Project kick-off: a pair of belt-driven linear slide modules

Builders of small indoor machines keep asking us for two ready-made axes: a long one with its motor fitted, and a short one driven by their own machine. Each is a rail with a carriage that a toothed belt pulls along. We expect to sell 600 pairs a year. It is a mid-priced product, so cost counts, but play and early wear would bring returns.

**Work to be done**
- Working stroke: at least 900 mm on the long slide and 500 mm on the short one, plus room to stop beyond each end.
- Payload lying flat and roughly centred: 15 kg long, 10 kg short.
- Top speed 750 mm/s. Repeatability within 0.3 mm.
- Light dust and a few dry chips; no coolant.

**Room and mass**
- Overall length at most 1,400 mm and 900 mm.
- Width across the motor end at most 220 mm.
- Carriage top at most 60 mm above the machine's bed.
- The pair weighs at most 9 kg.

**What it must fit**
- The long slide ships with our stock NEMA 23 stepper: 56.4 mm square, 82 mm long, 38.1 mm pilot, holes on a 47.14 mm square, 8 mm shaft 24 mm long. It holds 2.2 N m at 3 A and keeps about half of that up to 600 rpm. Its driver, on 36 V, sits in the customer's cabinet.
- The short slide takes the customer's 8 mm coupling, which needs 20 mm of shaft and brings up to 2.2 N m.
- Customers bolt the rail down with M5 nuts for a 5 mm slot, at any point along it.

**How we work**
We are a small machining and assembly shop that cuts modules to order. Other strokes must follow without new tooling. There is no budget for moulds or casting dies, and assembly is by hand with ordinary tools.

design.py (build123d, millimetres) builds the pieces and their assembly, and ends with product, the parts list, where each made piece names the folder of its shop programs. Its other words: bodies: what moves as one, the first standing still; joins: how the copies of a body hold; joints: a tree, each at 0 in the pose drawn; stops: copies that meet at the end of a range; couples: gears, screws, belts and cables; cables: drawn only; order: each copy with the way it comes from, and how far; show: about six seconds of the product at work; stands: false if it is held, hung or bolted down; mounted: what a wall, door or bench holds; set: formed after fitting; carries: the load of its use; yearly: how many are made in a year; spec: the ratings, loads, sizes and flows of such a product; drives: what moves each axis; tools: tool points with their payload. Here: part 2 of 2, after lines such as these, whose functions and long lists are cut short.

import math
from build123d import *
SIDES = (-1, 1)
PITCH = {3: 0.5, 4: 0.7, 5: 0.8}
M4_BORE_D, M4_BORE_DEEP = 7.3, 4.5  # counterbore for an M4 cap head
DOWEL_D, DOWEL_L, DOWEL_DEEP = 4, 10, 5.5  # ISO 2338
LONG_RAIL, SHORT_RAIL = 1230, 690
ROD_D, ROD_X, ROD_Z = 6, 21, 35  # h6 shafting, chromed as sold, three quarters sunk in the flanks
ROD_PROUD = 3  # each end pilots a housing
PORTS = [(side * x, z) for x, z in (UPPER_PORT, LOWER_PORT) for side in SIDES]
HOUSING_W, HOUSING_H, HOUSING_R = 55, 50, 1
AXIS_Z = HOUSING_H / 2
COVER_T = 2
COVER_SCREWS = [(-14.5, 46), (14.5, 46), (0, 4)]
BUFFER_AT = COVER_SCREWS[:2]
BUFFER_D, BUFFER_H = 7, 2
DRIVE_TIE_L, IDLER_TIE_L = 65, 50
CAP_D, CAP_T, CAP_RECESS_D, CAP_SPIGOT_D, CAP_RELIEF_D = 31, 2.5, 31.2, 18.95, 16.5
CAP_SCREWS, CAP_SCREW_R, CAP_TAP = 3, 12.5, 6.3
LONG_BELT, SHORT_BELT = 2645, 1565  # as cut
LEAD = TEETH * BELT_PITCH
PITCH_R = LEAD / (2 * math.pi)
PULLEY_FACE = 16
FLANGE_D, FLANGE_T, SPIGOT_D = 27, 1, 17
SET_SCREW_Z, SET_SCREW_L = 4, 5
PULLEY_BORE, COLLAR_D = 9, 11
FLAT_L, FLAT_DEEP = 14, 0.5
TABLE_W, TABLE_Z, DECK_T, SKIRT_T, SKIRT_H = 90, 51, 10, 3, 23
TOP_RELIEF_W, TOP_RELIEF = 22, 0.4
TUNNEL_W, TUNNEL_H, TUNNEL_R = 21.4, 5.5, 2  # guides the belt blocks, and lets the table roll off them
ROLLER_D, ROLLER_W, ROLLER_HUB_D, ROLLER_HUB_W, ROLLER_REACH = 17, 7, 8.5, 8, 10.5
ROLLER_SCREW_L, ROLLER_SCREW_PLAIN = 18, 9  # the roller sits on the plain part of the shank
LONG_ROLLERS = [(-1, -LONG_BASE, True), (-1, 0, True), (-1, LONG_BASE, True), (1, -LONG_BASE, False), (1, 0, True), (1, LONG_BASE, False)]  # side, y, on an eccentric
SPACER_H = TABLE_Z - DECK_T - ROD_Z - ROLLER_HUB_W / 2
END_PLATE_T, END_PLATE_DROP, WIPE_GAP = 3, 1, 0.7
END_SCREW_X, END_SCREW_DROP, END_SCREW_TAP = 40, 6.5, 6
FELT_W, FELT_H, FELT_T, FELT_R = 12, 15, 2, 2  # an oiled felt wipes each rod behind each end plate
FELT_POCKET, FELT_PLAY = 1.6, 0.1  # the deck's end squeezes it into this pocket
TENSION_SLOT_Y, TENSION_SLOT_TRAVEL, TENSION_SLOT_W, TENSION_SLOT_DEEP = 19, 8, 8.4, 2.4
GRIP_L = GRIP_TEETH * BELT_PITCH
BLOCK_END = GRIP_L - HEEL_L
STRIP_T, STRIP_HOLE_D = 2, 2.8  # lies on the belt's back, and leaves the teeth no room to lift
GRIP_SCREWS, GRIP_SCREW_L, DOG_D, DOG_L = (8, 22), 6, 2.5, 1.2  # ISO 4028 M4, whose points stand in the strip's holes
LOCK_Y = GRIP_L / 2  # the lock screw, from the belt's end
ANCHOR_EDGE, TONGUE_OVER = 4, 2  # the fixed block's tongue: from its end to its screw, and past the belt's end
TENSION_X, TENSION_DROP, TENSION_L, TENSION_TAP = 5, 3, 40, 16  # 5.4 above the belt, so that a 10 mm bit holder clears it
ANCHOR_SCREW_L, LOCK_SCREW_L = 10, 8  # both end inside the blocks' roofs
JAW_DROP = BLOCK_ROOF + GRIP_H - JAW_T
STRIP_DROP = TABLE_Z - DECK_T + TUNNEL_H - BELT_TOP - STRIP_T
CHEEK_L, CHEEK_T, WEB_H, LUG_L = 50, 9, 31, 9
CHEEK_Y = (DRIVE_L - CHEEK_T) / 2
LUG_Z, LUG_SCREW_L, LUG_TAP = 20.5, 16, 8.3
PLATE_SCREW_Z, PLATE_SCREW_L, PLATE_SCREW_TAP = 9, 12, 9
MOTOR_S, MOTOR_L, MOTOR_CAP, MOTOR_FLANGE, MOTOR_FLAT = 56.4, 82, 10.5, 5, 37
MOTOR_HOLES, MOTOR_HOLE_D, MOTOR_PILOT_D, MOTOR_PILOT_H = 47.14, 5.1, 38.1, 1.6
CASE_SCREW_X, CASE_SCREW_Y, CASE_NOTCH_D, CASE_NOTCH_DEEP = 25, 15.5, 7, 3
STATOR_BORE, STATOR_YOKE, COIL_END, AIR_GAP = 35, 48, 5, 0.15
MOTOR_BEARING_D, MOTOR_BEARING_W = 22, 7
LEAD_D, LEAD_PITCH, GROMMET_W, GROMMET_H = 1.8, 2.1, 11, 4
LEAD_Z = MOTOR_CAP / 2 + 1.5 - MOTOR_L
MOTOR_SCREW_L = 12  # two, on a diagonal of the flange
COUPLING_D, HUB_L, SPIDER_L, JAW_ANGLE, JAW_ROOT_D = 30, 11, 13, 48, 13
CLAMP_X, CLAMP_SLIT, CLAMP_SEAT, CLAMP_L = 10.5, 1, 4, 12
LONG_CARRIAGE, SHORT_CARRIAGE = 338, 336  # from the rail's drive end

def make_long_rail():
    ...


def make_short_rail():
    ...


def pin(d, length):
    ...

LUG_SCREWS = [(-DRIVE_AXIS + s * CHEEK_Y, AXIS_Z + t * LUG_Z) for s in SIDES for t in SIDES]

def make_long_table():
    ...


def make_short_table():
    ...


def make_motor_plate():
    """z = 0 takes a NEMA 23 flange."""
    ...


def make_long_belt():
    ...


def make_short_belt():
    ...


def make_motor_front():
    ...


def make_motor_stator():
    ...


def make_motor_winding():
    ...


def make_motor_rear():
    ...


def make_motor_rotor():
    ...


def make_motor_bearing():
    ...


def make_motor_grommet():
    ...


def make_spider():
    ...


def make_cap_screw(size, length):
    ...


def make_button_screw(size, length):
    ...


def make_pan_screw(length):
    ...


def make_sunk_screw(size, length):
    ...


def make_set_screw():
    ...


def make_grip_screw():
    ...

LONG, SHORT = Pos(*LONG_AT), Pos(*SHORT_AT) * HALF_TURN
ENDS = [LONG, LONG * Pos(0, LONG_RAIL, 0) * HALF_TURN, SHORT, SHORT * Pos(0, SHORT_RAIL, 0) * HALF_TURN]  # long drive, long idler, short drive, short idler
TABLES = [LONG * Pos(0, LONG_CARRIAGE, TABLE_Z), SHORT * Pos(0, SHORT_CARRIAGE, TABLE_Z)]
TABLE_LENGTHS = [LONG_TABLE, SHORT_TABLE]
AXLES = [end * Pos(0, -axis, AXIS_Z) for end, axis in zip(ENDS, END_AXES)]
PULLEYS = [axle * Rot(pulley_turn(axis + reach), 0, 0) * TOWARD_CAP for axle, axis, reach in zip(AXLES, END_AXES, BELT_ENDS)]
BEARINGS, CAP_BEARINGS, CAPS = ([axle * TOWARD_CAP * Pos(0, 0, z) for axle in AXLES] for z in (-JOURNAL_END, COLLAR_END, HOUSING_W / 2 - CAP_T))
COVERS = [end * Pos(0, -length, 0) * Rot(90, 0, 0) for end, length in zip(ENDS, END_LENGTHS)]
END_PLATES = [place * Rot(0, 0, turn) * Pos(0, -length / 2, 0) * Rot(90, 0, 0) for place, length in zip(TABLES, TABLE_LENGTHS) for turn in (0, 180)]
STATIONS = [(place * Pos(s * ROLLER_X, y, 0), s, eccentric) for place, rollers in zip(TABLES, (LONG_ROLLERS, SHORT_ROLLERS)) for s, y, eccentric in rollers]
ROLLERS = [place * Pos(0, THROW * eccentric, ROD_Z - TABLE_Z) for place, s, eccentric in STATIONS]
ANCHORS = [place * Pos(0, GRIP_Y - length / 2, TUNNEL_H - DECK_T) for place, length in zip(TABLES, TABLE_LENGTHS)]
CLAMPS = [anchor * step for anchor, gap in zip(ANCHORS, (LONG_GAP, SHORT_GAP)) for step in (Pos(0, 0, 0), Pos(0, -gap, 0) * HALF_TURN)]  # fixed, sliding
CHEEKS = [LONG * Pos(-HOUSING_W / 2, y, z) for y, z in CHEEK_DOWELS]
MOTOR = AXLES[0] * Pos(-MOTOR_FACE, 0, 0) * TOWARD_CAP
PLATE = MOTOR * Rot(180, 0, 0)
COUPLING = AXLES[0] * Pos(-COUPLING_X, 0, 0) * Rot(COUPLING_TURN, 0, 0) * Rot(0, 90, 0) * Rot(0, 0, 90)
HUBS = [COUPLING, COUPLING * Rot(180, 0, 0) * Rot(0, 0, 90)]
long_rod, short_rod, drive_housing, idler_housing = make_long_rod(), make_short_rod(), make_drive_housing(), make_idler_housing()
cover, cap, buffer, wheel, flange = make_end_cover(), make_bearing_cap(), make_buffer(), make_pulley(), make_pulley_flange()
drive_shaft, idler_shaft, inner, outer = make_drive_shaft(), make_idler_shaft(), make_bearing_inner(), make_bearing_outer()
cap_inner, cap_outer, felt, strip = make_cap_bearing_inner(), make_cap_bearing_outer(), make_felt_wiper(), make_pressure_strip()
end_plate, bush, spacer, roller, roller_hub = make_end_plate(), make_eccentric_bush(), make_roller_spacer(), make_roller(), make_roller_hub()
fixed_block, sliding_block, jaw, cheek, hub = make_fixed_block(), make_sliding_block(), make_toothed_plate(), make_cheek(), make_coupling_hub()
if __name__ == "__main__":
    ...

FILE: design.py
    motor_bearing, dowel, set_screw, pan_screw = make_motor_bearing(), pin(DOWEL_D, DOWEL_L), make_set_screw(), make_pan_screw(8)
    drive_tie, idler_tie, tension_screw = make_cap_screw(4, DRIVE_TIE_L), make_cap_screw(4, IDLER_TIE_L), make_cap_screw(3, TENSION_L)
    lug_screw, plate_screw, motor_screw = make_cap_screw(5, LUG_SCREW_L), make_cap_screw(4, PLATE_SCREW_L), make_cap_screw(5, MOTOR_SCREW_L)
    end_screw, grip_screw, anchor_screw = make_sunk_screw(3, 8), make_grip_screw(), make_sunk_screw(4, ANCHOR_SCREW_L)
    roller_screw, lock_screw = make_button_screw(5, ROLLER_SCREW_L), make_button_screw(4, LOCK_SCREW_L)
    clamp_screw, case_screw = make_cap_screw(3, CLAMP_L), make_pan_screw(MOTOR_L - CASE_NOTCH_DEEP - 1)
    assembly = Compound(children=[
        LONG * make_long_rail(),  # Long rail-1
        SHORT * make_short_rail(),  # Short rail-1
        *[LONG * Pos(s * ROD_X, -ROD_PROUD, ROD_Z) * Rot(-90, 0, 0) * long_rod for s in SIDES],  # Long rod
        *[SHORT * Pos(s * ROD_X, -ROD_PROUD, ROD_Z) * Rot(-90, 0, 0) * short_rod for s in SIDES],  # Short rod
        *[end * drive_housing for end in ENDS[::2]],  # Drive housing
        *[end * idler_housing for end in ENDS[1::2]],  # Idler housing
        *[place * Pos(x, z, -M4_BORE_DEEP) * drive_tie for place in COVERS[::2] for x, z in PORTS],  # Drive tie screw
        *[place * Pos(x, z, -M4_BORE_DEEP) * idler_tie for place in COVERS[1::2] for x, z in PORTS],  # Idler tie screw
        *[place * cover for place in COVERS],  # End cover
        *[place * Pos(x, z, COVER_T) * pan_screw for place in COVERS for x, z in COVER_SCREWS],  # Cover screw
        *[place * cap for place in CAPS],  # Bearing cap
        *[place * hole * Pos(0, 0, CAP_T) * pan_screw for place in CAPS for hole in PolarLocations(CAP_SCREW_R, CAP_SCREWS).locations],  # Cap screw
        *[end * Pos(x, 0, z) * Rot(-90, 0, 0) * buffer for end in ENDS for x, z in BUFFER_AT],  # Buffer
        *[place * outer for place in BEARINGS],  # Bearing outer ring
        *[place * inner for place in BEARINGS],  # Bearing inner ring
        *[place * cap_outer for place in CAP_BEARINGS],  # Cap bearing outer ring
        *[place * cap_inner for place in CAP_BEARINGS],  # Cap bearing inner ring
        *[place * drive_shaft for place in PULLEYS[::2]],  # Drive shaft
        *[place * idler_shaft for place in PULLEYS[1::2]],  # Idler shaft
        *[place * wheel for place in PULLEYS],  # Pulley
        *[place * Pos(0, 0, z) * flange for place in PULLEYS for z in (-PULLEY_FACE / 2 - FLANGE_T, PULLEY_FACE / 2)],  # Pulley flange
        *[place * Pos(PULLEY_BORE / 2 - FLAT_DEEP + SET_SCREW_L, 0, s * SET_SCREW_Z) * Rot(0, 90, 0) * set_screw for place in PULLEYS for s in SIDES],  # Set screw
        LONG * Pos(0, 0, AXIS_Z) * make_long_belt(),  # Long belt-1
        SHORT * Pos(0, 0, AXIS_Z) * make_short_belt(),  # Short belt-1
        TABLES[0] * make_long_table(),  # Long table-1
        TABLES[1] * make_short_table(),  # Short table-1
        *[place * end_plate for place in END_PLATES],  # End plate
        *[place * Pos(s * END_SCREW_X, -END_SCREW_DROP, END_PLATE_T) * end_screw for place in END_PLATES for s in SIDES],  # End plate screw
        *[place * Pos(s * ROD_X, ROD_Z - TABLE_Z, FELT_POCKET - FELT_T / 2) * Rot(0, 90 - 90 * s, 0) * felt for place in END_PLATES for s in SIDES],  # Felt wiper
        *[place * bush for place, s, eccentric in STATIONS if eccentric],  # Eccentric bush
        *[place * Pos(0, 0, ROLLER_HUB_W / 2 + SPACER_H) * spacer for place in ROLLERS],  # Roller spacer
        *[place * roller_hub for place in ROLLERS],  # Roller hub
        *[place * roller for place in ROLLERS],  # Roller
        *[place * Pos(0, 0, -ROLLER_HUB_W / 2) * Rot(180, 0, 0) * roller_screw for place in ROLLERS],  # Roller screw
        *[place * fixed_block for place in CLAMPS[::2]],  # Fixed block
        *[place * sliding_block for place in CLAMPS[1::2]],  # Sliding block
        *[place * Pos(0, 0, -JAW_DROP) * jaw for place in CLAMPS],  # Toothed plate
        *[place * Pos(0, 0, -STRIP_DROP - STRIP_T) * strip for place in CLAMPS],  # Pressure strip
        *[place * Pos(0, y, GRIP_SCREW_L - DOG_L - STRIP_DROP) * grip_screw for place in CLAMPS for y in GRIP_SCREWS],  # Grip screw
        *[place * Pos(s * TENSION_X, BLOCK_END, -TENSION_DROP) * Rot(-90, 0, 0) * tension_screw for place in CLAMPS[1::2] for s in SIDES],  # Tension screw
        *[place * Pos(0, ANCHOR_EDGE - TONGUE_OVER, DECK_T - TUNNEL_H - TOP_RELIEF) * anchor_screw for place in ANCHORS],  # Anchor screw
        *[place * Pos(0, LOCK_Y, DECK_T - TUNNEL_H - TENSION_SLOT_DEEP) * lock_screw for place in CLAMPS[1::2]],  # Lock screw
        *[place * cheek for place in CHEEKS],  # Cheek
        *[place * Pos(x + DOWEL_L / 2, 0, 0) * Rot(0, -90, 0) * dowel for x in (0, -CHEEK_L) for place in CHEEKS],  # Dowel
        *[LONG * Pos(-HOUSING_W / 2 - LUG_L, y, z) * Rot(0, -90, 0) * lug_screw for y, z in LUG_SCREWS],  # Lug screw
        PLATE * make_motor_plate(),  # Motor plate-1
        *[PLATE * Pos(s * PLATE_SCREW_Z, t * CHEEK_Y, -M4_BORE_DEEP) * plate_screw for s in SIDES for t in SIDES],  # Plate screw
        *[place * hub for place in HUBS],  # Coupling hub
        COUPLING * make_spider(),  # Spider-1
        *[place * Pos(CLAMP_X, CLAMP_SEAT, -(SPIDER_L + HUB_L) / 2) * Rot(-90, 0, 0) * clamp_screw for place in HUBS],  # Hub screw
        MOTOR * make_motor_front(),  # Motor front cap-1
        MOTOR * make_motor_stator(),  # Motor stator-1
        MOTOR * make_motor_winding(),  # Motor winding-1
        MOTOR * make_motor_rear(),  # Motor rear cap-1
        MOTOR * make_motor_rotor(),  # Motor rotor-1
        *[MOTOR * Pos(0, 0, z) * motor_bearing for z in (-MOTOR_BEARING_W, 2 - MOTOR_L)],  # Motor bearing
        MOTOR * make_motor_grommet(),  # Motor grommet-1
        *[MOTOR * Pos(s * CASE_SCREW_X, t * CASE_SCREW_Y, -CASE_NOTCH_DEEP) * case_screw for s in SIDES for t in SIDES],  # Motor case screw
        *[PLATE * Pos(s * MOTOR_HOLES / 2, -s * MOTOR_HOLES / 2, MOTOR_FLANGE) * motor_screw for s in SIDES],  # Motor screw
    ])


# ---------------------------------------------------------------- the product


def copies(name, count, group=0):
    """The names of the group-th set of so many copies."""
    return [f"{name}-{group * count + k + 1}" for k in range(count)]


def spot(place, x=0, y=0, z=0):
    return [round(v, 3) for v in (place * Pos(x, y, z)).position]


def way(place, x=0, y=0, z=0):
    return [round(v, 4) for v in (place * Pos(x, y, z)).position - place.position]


def put(names, place, direction, travel):
    return {"put": names, "from": way(place, *direction), "travel": travel}


def thread(size, start, end, male=False):
    return {"male": male, "d": size, "pitch": PITCH[size], "from": start, "to": end}


def made(folder, material, finish):
    return {"folder": folder, "material": material, "finish": finish}


def bought(name, material, finish, grams, **more):
    return {"bought": name, "material": material, "finish": finish, "grams": grams, **more}


PROFILE, BAR, SHEET, STAINLESS = "aluminium 6063-T6", "aluminium 6061-T6", "aluminium 5052-H32", "stainless steel 303"
ANODISED = "clear anodised aluminium"
STEPPER = "NEMA stepper motor 23, 56 x 82, D shaft 8 x 24, 2.2 N m, 3 A"
JAW_COUPLING = "jaw coupling size 14, 30 x 35, clamp hubs, bores 8, 5 N m"
TRACK_ROLLER = "grooved track roller bearing 5 x 17 x 8 for 6 mm rod, double row, sealed"
HOLDING_TORQUE, TOP_RPM, LONG_PAYLOAD, SHORT_PAYLOAD = 2.2, 600, 15, 10
PEAK_FORCE = HOLDING_TORQUE * 1000 / PITCH_R
MOTOR_PARTS = ["Motor front cap-1", "Motor stator-1", "Motor winding-1", "Motor rear cap-1", "Motor rotor-1", "Motor grommet-1", *copies("Motor bearing", 2), *copies("Motor case screw", 4)]
COUPLING_PARTS = [*copies("Coupling hub", 2), "Spider-1"]

bodies, joins, joints, stops, couples, order = {"frame": ["Long rail-1", "Short rail-1"]}, [], [], [], [], []
for u, (size, frame, rail_length, middle) in enumerate((("Long", LONG, LONG_RAIL, LONG_CARRIAGE), ("Short", SHORT, SHORT_RAIL, SHORT_CARRIAGE))):
    name, rods, place = size.lower(), copies(f"{size} rod", 2), TABLES[u]
    slide, carriage = f"{name} slide", f"{name} carriage"
    stations = range(len(LONG_ROLLERS)) if u == 0 else range(len(LONG_ROLLERS), len(ROLLERS))
    bushes = [f"Eccentric bush-{sum(s[2] for s in STATIONS[:k + 1])}" for k in stations if STATIONS[k][2]]
    spacers, roller_screws = [f"Roller spacer-{k + 1}" for k in stations], [f"Roller screw-{k + 1}" for k in stations]
    blocks, plates, felts = [f"Fixed block-{u + 1}", f"Sliding block-{u + 1}"], copies("End plate", 2, u), copies("Felt wiper", 4, u)
    jaws, strips, deck_screws = copies("Toothed plate", 2, u), copies("Pressure strip", 2, u), [f"Anchor screw-{u + 1}", f"Lock screw-{u + 1}"]
    rolling = [f"{size} table-1", *bushes, *spacers, *roller_screws, *[f"Roller hub-{k + 1}" for k in stations]]
    bodies[carriage] = [*rolling, *plates, *felts, *copies("End plate screw", 4, u),
                        *blocks, *jaws, *strips, *copies("Grip screw", 4, u), *copies("Tension screw", 2, u), *deck_screws]
    reach = TABLE_LENGTHS[u] / 2 + END_PLATE_T + BUFFER_H
    travel = [reach - middle, rail_length - reach - middle]
    joints.append({"name": slide, "type": "slide", "on": "frame", "moves": carriage, "at": spot(place, z=ROD_Z - TABLE_Z), "axis": way(frame, y=1), "range": travel})
    joins += [[rod, f"{size} rail-1", "crimp"] for rod in rods]
    order += [{"put": [f"{size} rail-1"]} if u == 0 else put([f"{size} rail-1"], frame, (0, 0, 1), 60), *[put([rod], frame, (s, 0, 0), 10) for rod, s in zip(rods, SIDES)]]
    for k in stations:  # roller and spacer are stacked on their upright screw, and go into the table as one
        wheel = f"Roller-{k + 1}"
        bodies[f"roller {k + 1}"] = [wheel]
        joints.append({"name": f"roller {k + 1}", "type": "hinge", "on": carriage, "moves": f"roller {k + 1}", "at": spot(ROLLERS[k]), "axis": [0, 0, 1]})
        order.append({"group": f"roller stack {k + 1}", "steps": [
            {"put": [f"Roller screw-{k + 1}"]},
            put([f"Roller hub-{k + 1}", wheel], frame, (0, 0, 1), 25),
            put([f"Roller spacer-{k + 1}"], frame, (0, 0, 1), 15)]})
    order += [  # the carriage is built on the bench, and rolled onto the rail's open end with its eccentrics backed off
        {"group": f"{name} table", "steps": [
            {"put": [f"{size} table-1"]},
            put(bushes, frame, (0, 0, 1), 15),
            *[put([f"@roller stack {k + 1}"], frame, (0, 0, -1), 30) for k in stations]]},
        put([f"@{name} table"], frame, (0, -1, 0), middle + TABLE_LENGTHS[u])]
    for side, kind in enumerate(("Drive", "Idler")):
        e = 2 * u + side
        end, turning, spindle, case, wheel = ENDS[e], f"{name} {kind.lower()}", f"{kind} shaft-{u + 1}", f"{kind} housing-{u + 1}", f"Pulley-{e + 1}"
        flanges, buffers = copies("Pulley flange", 2, e), copies("Buffer", 2, e)
        far, near = ([f"{bearing} {ring_name} ring-{e + 1}" for ring_name in ("inner", "outer")] for bearing in ("Bearing", "Cap bearing"))
        bodies[f"{turning} shaft"] = [spindle, wheel, *flanges, far[0], near[0], *copies("Set screw", 2, e)]
        joints.append({"name": turning, "type": "hinge", "on": "frame", "moves": f"{turning} shaft", "at": spot(AXLES[e]), "axis": way(frame, x=-1)})
        couples.append({"follows": turning, "drive": slide, "ratio": 360 / LEAD, "between": [wheel, f"Toothed plate-{2 * u + 2 - side}"], "belt": f"{size} belt-1"})
        stops.append({"joint": slide, "at": travel[side], "between": [plates[side], buffers[0]]})
        joins += [[wheel, f, "stake"] for f in flanges] + [[r, spindle, "press"] for r in (far[0], near[0])] + [[b, case, "press"] for b in buffers]
        order += [
            {"group": f"{turning} pulley", "steps": [{"put": [wheel]}, put(flanges[:1], end, (-1, 0, 0), 10), put(flanges[1:], end, (1, 0, 0), 10)]},
            {"group": f"{turning} spindle", "steps": [{"put": [spindle]}, put(near, end, (1, 0, 0), 10)]},
            {"group": f"{turning} end", "steps": [
                {"put": [case]},
                put(far, end, (1, 0, 0), 60),
                put([f"@{turning} pulley"], end, (0, -1, 0), 50),
                put([f"@{turning} spindle"], end, (1, 0, 0), 90),
                put(copies("Set screw", 2, e), PULLEYS[e], (1, 0, 0), 40),
                put([f"Bearing cap-{e + 1}"], end, (1, 0, 0), 10),
                put(copies("Cap screw", CAP_SCREWS, e), end, (1, 0, 0), 15),
                put(buffers, end, (0, 1, 0), 10)]},
            put([f"@{turning} end"], end, (0, -1, 0), 20),
            put(copies(f"{kind} tie screw", 4, u), end, (0, -1, 0), 80)]
    aside = {"aside": {copy: way(frame, y=1.5 * TABLE_LENGTHS[u]) for copy in [*rolling, *[f"Roller-{k + 1}" for k in stations]]}}  # the table is rolled off the clamps until they are shut
    for k, clamp in enumerate(CLAMPS[2 * u:2 * u + 2]):
        order += [
            {"group": f"{name} clamp {k + 1}", "steps": [{"put": [blocks[k]]}, put([jaws[k]], clamp, (0, -1, 0), GRIP_L + 5)]},
            {**put([f"@{name} clamp {k + 1}"], frame, (0, 0, 1), 20), **aside}]
    order += [
        {"put": [f"{size} belt-1"], "in_place": "threaded"},
        *[{**put([strips[k]], CLAMPS[2 * u + k], (0, 1, 0), GRIP_L + 5), **aside} for k in range(2)],
        {**put(copies("Grip screw", 4, u), frame, (0, 0, 1), 20), **aside},
        put(deck_screws, frame, (0, 0, 1), 20),
        put(copies("Tension screw", 2, u), frame, (0, -1, 0), 50)]
    for k in (2 * u, 2 * u + 1):
        order += [
            {"group": f"end plate {k + 1}", "steps": [{"put": copies("End plate", 1, k)}, put(copies("Felt wiper", 2, k), END_PLATES[k], (0, 0, -1), 10)]},
            {"put": [f"@end plate {k + 1}"], "path": [way(END_PLATES[k], z=5), [0, 0, 30]]},
            put(copies("End plate screw", 2, k), END_PLATES[k], (0, 0, 1), 15)]
    order += [put(names, COVERS[e], (0, 0, 1), 15) for e in (2 * u, 2 * u + 1) for names in (copies("End cover", 1, e), copies("Cover screw", 3, e))]

bodies["long drive shaft"] += [*COUPLING_PARTS, *copies("Hub screw", 2), "Motor rotor-1"]
joins += [["Coupling hub-1", "Motor rotor-1", "clamp"], ["Coupling hub-2", "Drive shaft-1", "clamp"]]
joins += [[f"Dowel-{k + 1}", f"Cheek-{k % 2 + 1}", "press"] for k in range(4)]
for k in (1, 2):
    order.append({"group": f"cheek {k}", "steps": [{"put": [f"Cheek-{k}"]}, put([f"Dowel-{k}"], LONG, (1, 0, 0), 15), put([f"Dowel-{k + 2}"], LONG, (-1, 0, 0), 15)]})
order += [put(COUPLING_PARTS, LONG, (-1, 0, 0), 30), put(["Hub screw-2"], HUBS[1], (0, 1, 0), 30)]
order += [put(names, LONG, (-1, 0, 0), 60) for names in (["@cheek 1"], ["@cheek 2"], copies("Lug screw", 4), ["Motor plate-1"], copies("Plate screw", 4), MOTOR_PARTS)]
order += [put(copies("Motor screw", 2), LONG, (-1, 0, 0), 90), put(["Hub screw-1"], HUBS[0], (0, 1, 0), 40)]

COIL_AT, COIL_R, COIL_TWIST_R, COIL_START = (-202, 58, 27), 26, 1.7, 60
LEADS = [  # colour, where it leaves the coil (degrees), how far it cuts across the coil, its free end
    ("red", 560, 0, [(-217, 37, 20), (-211, 25, 18)]),
    ("yellow", 580, 0, [(-213, 32, 17), (-204, 36, 16), (-200, 50, 17)]),
    ("blue", 700, 9, [(-181, 61, 21), (-176, 66, 21)]),
    ("green", 700, 9, [(-182, 64, 19), (-174, 71, 20)]),
]


def motor_lead(k, colour, last, across, tail):
    """One of four leads, twisted together and coiled beside the motor."""
    x = (k - 1.5) * LEAD_PITCH
    points = [Vector(spot(MOTOR, x, y, LEAD_Z)) for y in (0.5 - STATOR_YOKE / 2, -MOTOR_S / 2 - 1)]
    points.append(Vector(spot(MOTOR, x, -MOTOR_S / 2 - 10, LEAD_Z - 5)))
    for degrees in range(COIL_START, last + 1, 20):
        a, twist = math.radians(degrees), math.radians(2.5 * (degrees - COIL_START) + 90 * k)
        r = COIL_R + COIL_TWIST_R * math.cos(twist) - across * max(0, math.cos(a + math.radians(25))) ** 2 * (degrees > 180)
        points.append(Vector(COIL_AT) + Vector(r * math.cos(a), r * math.sin(a), COIL_TWIST_R * math.sin(twist) - (degrees - 240) / 60))
    points += [Vector(p) for p in tail]
    ways = [points[1] - points[0], points[1] - points[0], *(b - a for a, b in zip(points[1:], points[3:])), points[-1] - points[-2]]
    return {"d": LEAD_D, "finish": f"{colour} plastic", "through": [["frame", [round(v, 2) for v in p], [round(v, 3) for v in w.normalized()]] for p, w in zip(points, ways)]}


product = {
    "name": "Belt-driven linear slides, 45 mm class: long with stepper, short with bare shaft",
    "yearly": 600,
    "pieces": {
        "Long rail": {**made("long_rail", PROFILE, ANODISED), "set": True},
        "Short rail": {**made("short_rail", PROFILE, ANODISED), "set": True},
        "Long rod": made("long_rod", "hardened shaft steel", "chrome"),
        "Short rod": made("short_rod", "hardened shaft steel", "chrome"),
        "Drive housing": made("drive_housing", PROFILE, ANODISED),
        "Idler housing": made("idler_housing", PROFILE, ANODISED),
        "End cover": made("end_cover", SHEET, ANODISED),  # laser-marked "Level use only - no brake", which has no depth and is not drawn
        "Bearing cap": made("bearing_cap", BAR, ANODISED),
        "Drive shaft": made("drive_shaft", STAINLESS, "stainless steel"),
        "Idler shaft": made("idler_shaft", STAINLESS, "stainless steel"),
        "Pulley": {**made("pulley", BAR, "aluminium"), "set": True},
        "Pulley flange": made("pulley_flange", SHEET, "aluminium"),
        "Long table": made("long_table", PROFILE, ANODISED),
        "Short table": made("short_table", PROFILE, ANODISED),
        "End plate": made("end_plate", "acetal (POM)", "black plastic"),
        "Felt wiper": made("felt_wiper", "felt", "grey felt"),
        "Eccentric bush": made("eccentric_bush", STAINLESS, "stainless steel"),
        "Roller spacer": made("roller_spacer", "stainless steel 420", "stainless steel"),
        "Fixed block": made("fixed_block", PROFILE, "aluminium"),
        "Sliding block": made("sliding_block", PROFILE, "aluminium"),
        "Toothed plate": made("toothed_plate", BAR, "aluminium"),
        "Pressure strip": made("pressure_strip", "stainless steel 304", "stainless steel"),
        "Cheek": made("cheek", BAR, "aluminium"),
        "Motor plate": made("motor_plate", BAR, ANODISED),
        "Long belt": bought(f"timing belt round-tooth 5 mm (HTD 5M), 15 wide, open, {LONG_BELT} long, steel cords", "TPU", "black rubber", 157, flexible=True),
        "Short belt": bought(f"timing belt round-tooth 5 mm (HTD 5M), 15 wide, open, {SHORT_BELT} long, steel cords", "TPU", "black rubber", 95, flexible=True),
        "Bearing outer ring": {"bought": "BEARING 688"},  # ordered as 688-2RS C3
        "Bearing inner ring": {"bought": "BEARING 688"},
        "Cap bearing outer ring": {"bought": "BEARING 698"},  # ordered as 698-2RS C3
        "Cap bearing inner ring": {"bought": "BEARING 698"},
        "Roller": bought(TRACK_ROLLER, "bearing steel 100Cr6", "ground steel", 7),
        "Roller hub": bought(TRACK_ROLLER, "bearing steel 100Cr6", "ground steel", 2.3),
        "Buffer": bought("push-in polyurethane buffer 7 x 2, barbed stem for a 3 mm hole, 80 Shore A", "TPU", "white plastic", 0.13),
        "Coupling hub": bought(JAW_COUPLING, "aluminium 6061", ANODISED, 20, threads=[thread(3, [CLAMP_X, -CLAMP_SLIT / 2, -(SPIDER_L + HUB_L) / 2], [CLAMP_X, -10, -(SPIDER_L + HUB_L) / 2])]),
        "Spider": bought(JAW_COUPLING, "TPU", "red plastic", 4.5),
        "Hub screw": {"bought": f"ISO4762 M3x{CLAMP_L}", "finish": "blackened steel"},
        "Motor front cap": bought(STEPPER, "die-cast aluminium", "aluminium", 50),
        "Motor stator": bought(STEPPER, "laminated steel", "black paint", 570),
        "Motor winding": bought(STEPPER, "copper", "copper", 130),
        "Motor rear cap": bought(STEPPER, "die-cast aluminium", "aluminium", 50),
        "Motor rotor": bought(STEPPER, "steel", "ground steel", 330),
        "Motor bearing": bought(STEPPER, "bearing steel 100Cr6", "ground steel", 12),
        "Motor grommet": bought(STEPPER, "rubber", "black rubber", 0.3),
        "Motor case screw": bought(STEPPER, "steel", "zinc steel", 4.5),
        "Drive tie screw": {"bought": f"ISO4762 M4x{DRIVE_TIE_L}", "finish": "blackened steel"},
        "Idler tie screw": {"bought": f"ISO4762 M4x{IDLER_TIE_L}", "finish": "blackened steel"},
        "Cover screw": {"bought": "ISO7045 M3x8", "finish": "stainless steel"},
        "Cap screw": {"bought": "ISO7045 M3x8", "finish": "stainless steel"},
        "Set screw": {"bought": f"ISO4026 M4x{SET_SCREW_L}", "finish": "blackened steel"},
        "End plate screw": {"bought": "ISO10642 M3x8", "finish": "blackened steel"},
        "Roller screw": bought(f"button head socket screw M5x{ROLLER_SCREW_L} with a plain 5 h8 shank {ROLLER_SCREW_PLAIN} long, as sold with the track roller", "steel", "blackened steel", 3.5,
                               threads=[thread(5, [0, 0, -ROLLER_SCREW_PLAIN], [0, 0, -ROLLER_SCREW_L], male=True)]),
        "Grip screw": bought(f"dog point socket set screw ISO 4028 M4x{GRIP_SCREW_L}", "steel", "blackened steel", 0.4, threads=[thread(4, [0, 0, 0], [0, 0, DOG_L - GRIP_SCREW_L], male=True)]),
        "Tension screw": {"bought": f"ISO4762 M3x{TENSION_L}", "finish": "blackened steel"},
        "Anchor screw": {"bought": f"ISO10642 M4x{ANCHOR_SCREW_L}", "finish": "stainless steel"},
        "Lock screw": {"bought": f"ISO7380 M4x{LOCK_SCREW_L}", "finish": "stainless steel"},
        "Dowel": {"bought": f"ISO2338 {DOWEL_D}x{DOWEL_L}"},
        "Lug screw": {"bought": f"ISO4762 M5x{LUG_SCREW_L}", "finish": "blackened steel"},
        "Plate screw": {"bought": f"ISO4762 M4x{PLATE_SCREW_L}", "finish": "blackened steel"},
        "Motor screw": {"bought": f"ISO4762 M5x{MOTOR_SCREW_L}", "finish": "blackened steel"},
    },
    # The two slides are separate units that share only the machine under them, and each belt runs with its carriage; all four stand on "frame"
    "bodies": bodies,
    # Each rod is laid into its open groove from the side, against an end gauge, and the lips are rolled onto it. The bearings' outer rings slide in their seats.
    "joins": joins,
    "joints": joints,
    # The buffers take a stall, a shove or a slow homing run. The machine's own limit switches, in the side slots, keep the carriage off them at speed.
    "stops": stops,
    "couples": couples,
    # 2.2 N m at the pulley's 11.94 mm radius is 184 N; half of it is left for running, up to 600 rpm. The short slide is sold without a motor.
    "drives": [{"joint": "long slide", "by": ["Motor stator-1", "Motor rotor-1"], "rated": round(PEAK_FORCE / 2), "peak": round(PEAK_FORCE), "speed": TOP_RPM * LEAD / 60, "brake": False}],
    "tools": [{"on": "Long table-1", "at": spot(TABLES[0]), "payload_kg": LONG_PAYLOAD}, {"on": "Short table-1", "at": spot(TABLES[1]), "payload_kg": SHORT_PAYLOAD}],
    # Supply: one rail, 36 V DC at 3 A a phase, from a step-and-direction driver in the machine's cabinet; the machine's stop button cuts that supply.
    # Motor: phase A on the red and green leads, phase B on the yellow and blue ones, 20 AWG, which end bare for the driver's terminals.
    # There is no brake, encoder, sensor or fan, and nothing electrical rides on a carriage.
    "cables": [motor_lead(k, *lead) for k, lead in enumerate(LEADS)],
    # The cap bearing is pressed onto its shaft by the inner ring. The far one goes in on a mandrel, and a sleeve through the far wall backs its inner ring as the shaft enters.
    # A pin spanner holds each bush from above while its roller's screw is driven from below; the play is taken out on the rail.
    # Each belt end is pushed in over the toothed plate, drops into mesh, and the strip slides in on its back; the grip screws take 0.3 N m.
    # The belt is set to 185 N a run before the lock screw is tightened; the tension screws' heads lie just behind the drive-side end plate.
    # The felts are soaked in oil, and take more from a drop on the rod.
    # Set, grip, roller and motor screws go in with medium thread locker, which is not drawn
    "order": order,
    "show": [
        {"move": {"long slide": 720, "short slide": -290}, "seconds": 1.6},
        {"seconds": 0.3, "move": {"long slide": 720}},
        {"move": {"long slide": -265, "short slide": 300}, "seconds": 2.2},
        {"move": {"long slide": 200, "short slide": -100}, "seconds": 1.2},
        {"move": {"long slide": 0, "short slide": 0}, "seconds": 0.8},
    ],
    "carries": [{"on": ["Long table-1"], "newtons": 10 * LONG_PAYLOAD}, {"on": ["Short table-1"], "newtons": 10 * SHORT_PAYLOAD}],
    "stands": False,
    "mounted": ["Long rail-1", "Short rail-1"],  # by the machine's own slot nuts; the motor plate reaches 5 mm below the rail, so the drive end overhangs its bed
    "spec": {"grams": 7950, "volts": 36, "mates": [["Motor plate-1", "NEMA 23"]],
             "loads": [*[{"joint": f"{name} drive", "newton_metres": HOLDING_TORQUE} for name in ("long", "short")],
                       *[{"joint": f"{name} slide", "newtons": round(PEAK_FORCE)} for name in ("long", "short")],
                       {"on": "Pulley-1", "newtons": round(2 * PEAK_FORCE), "way": way(LONG, y=1)}]},
}
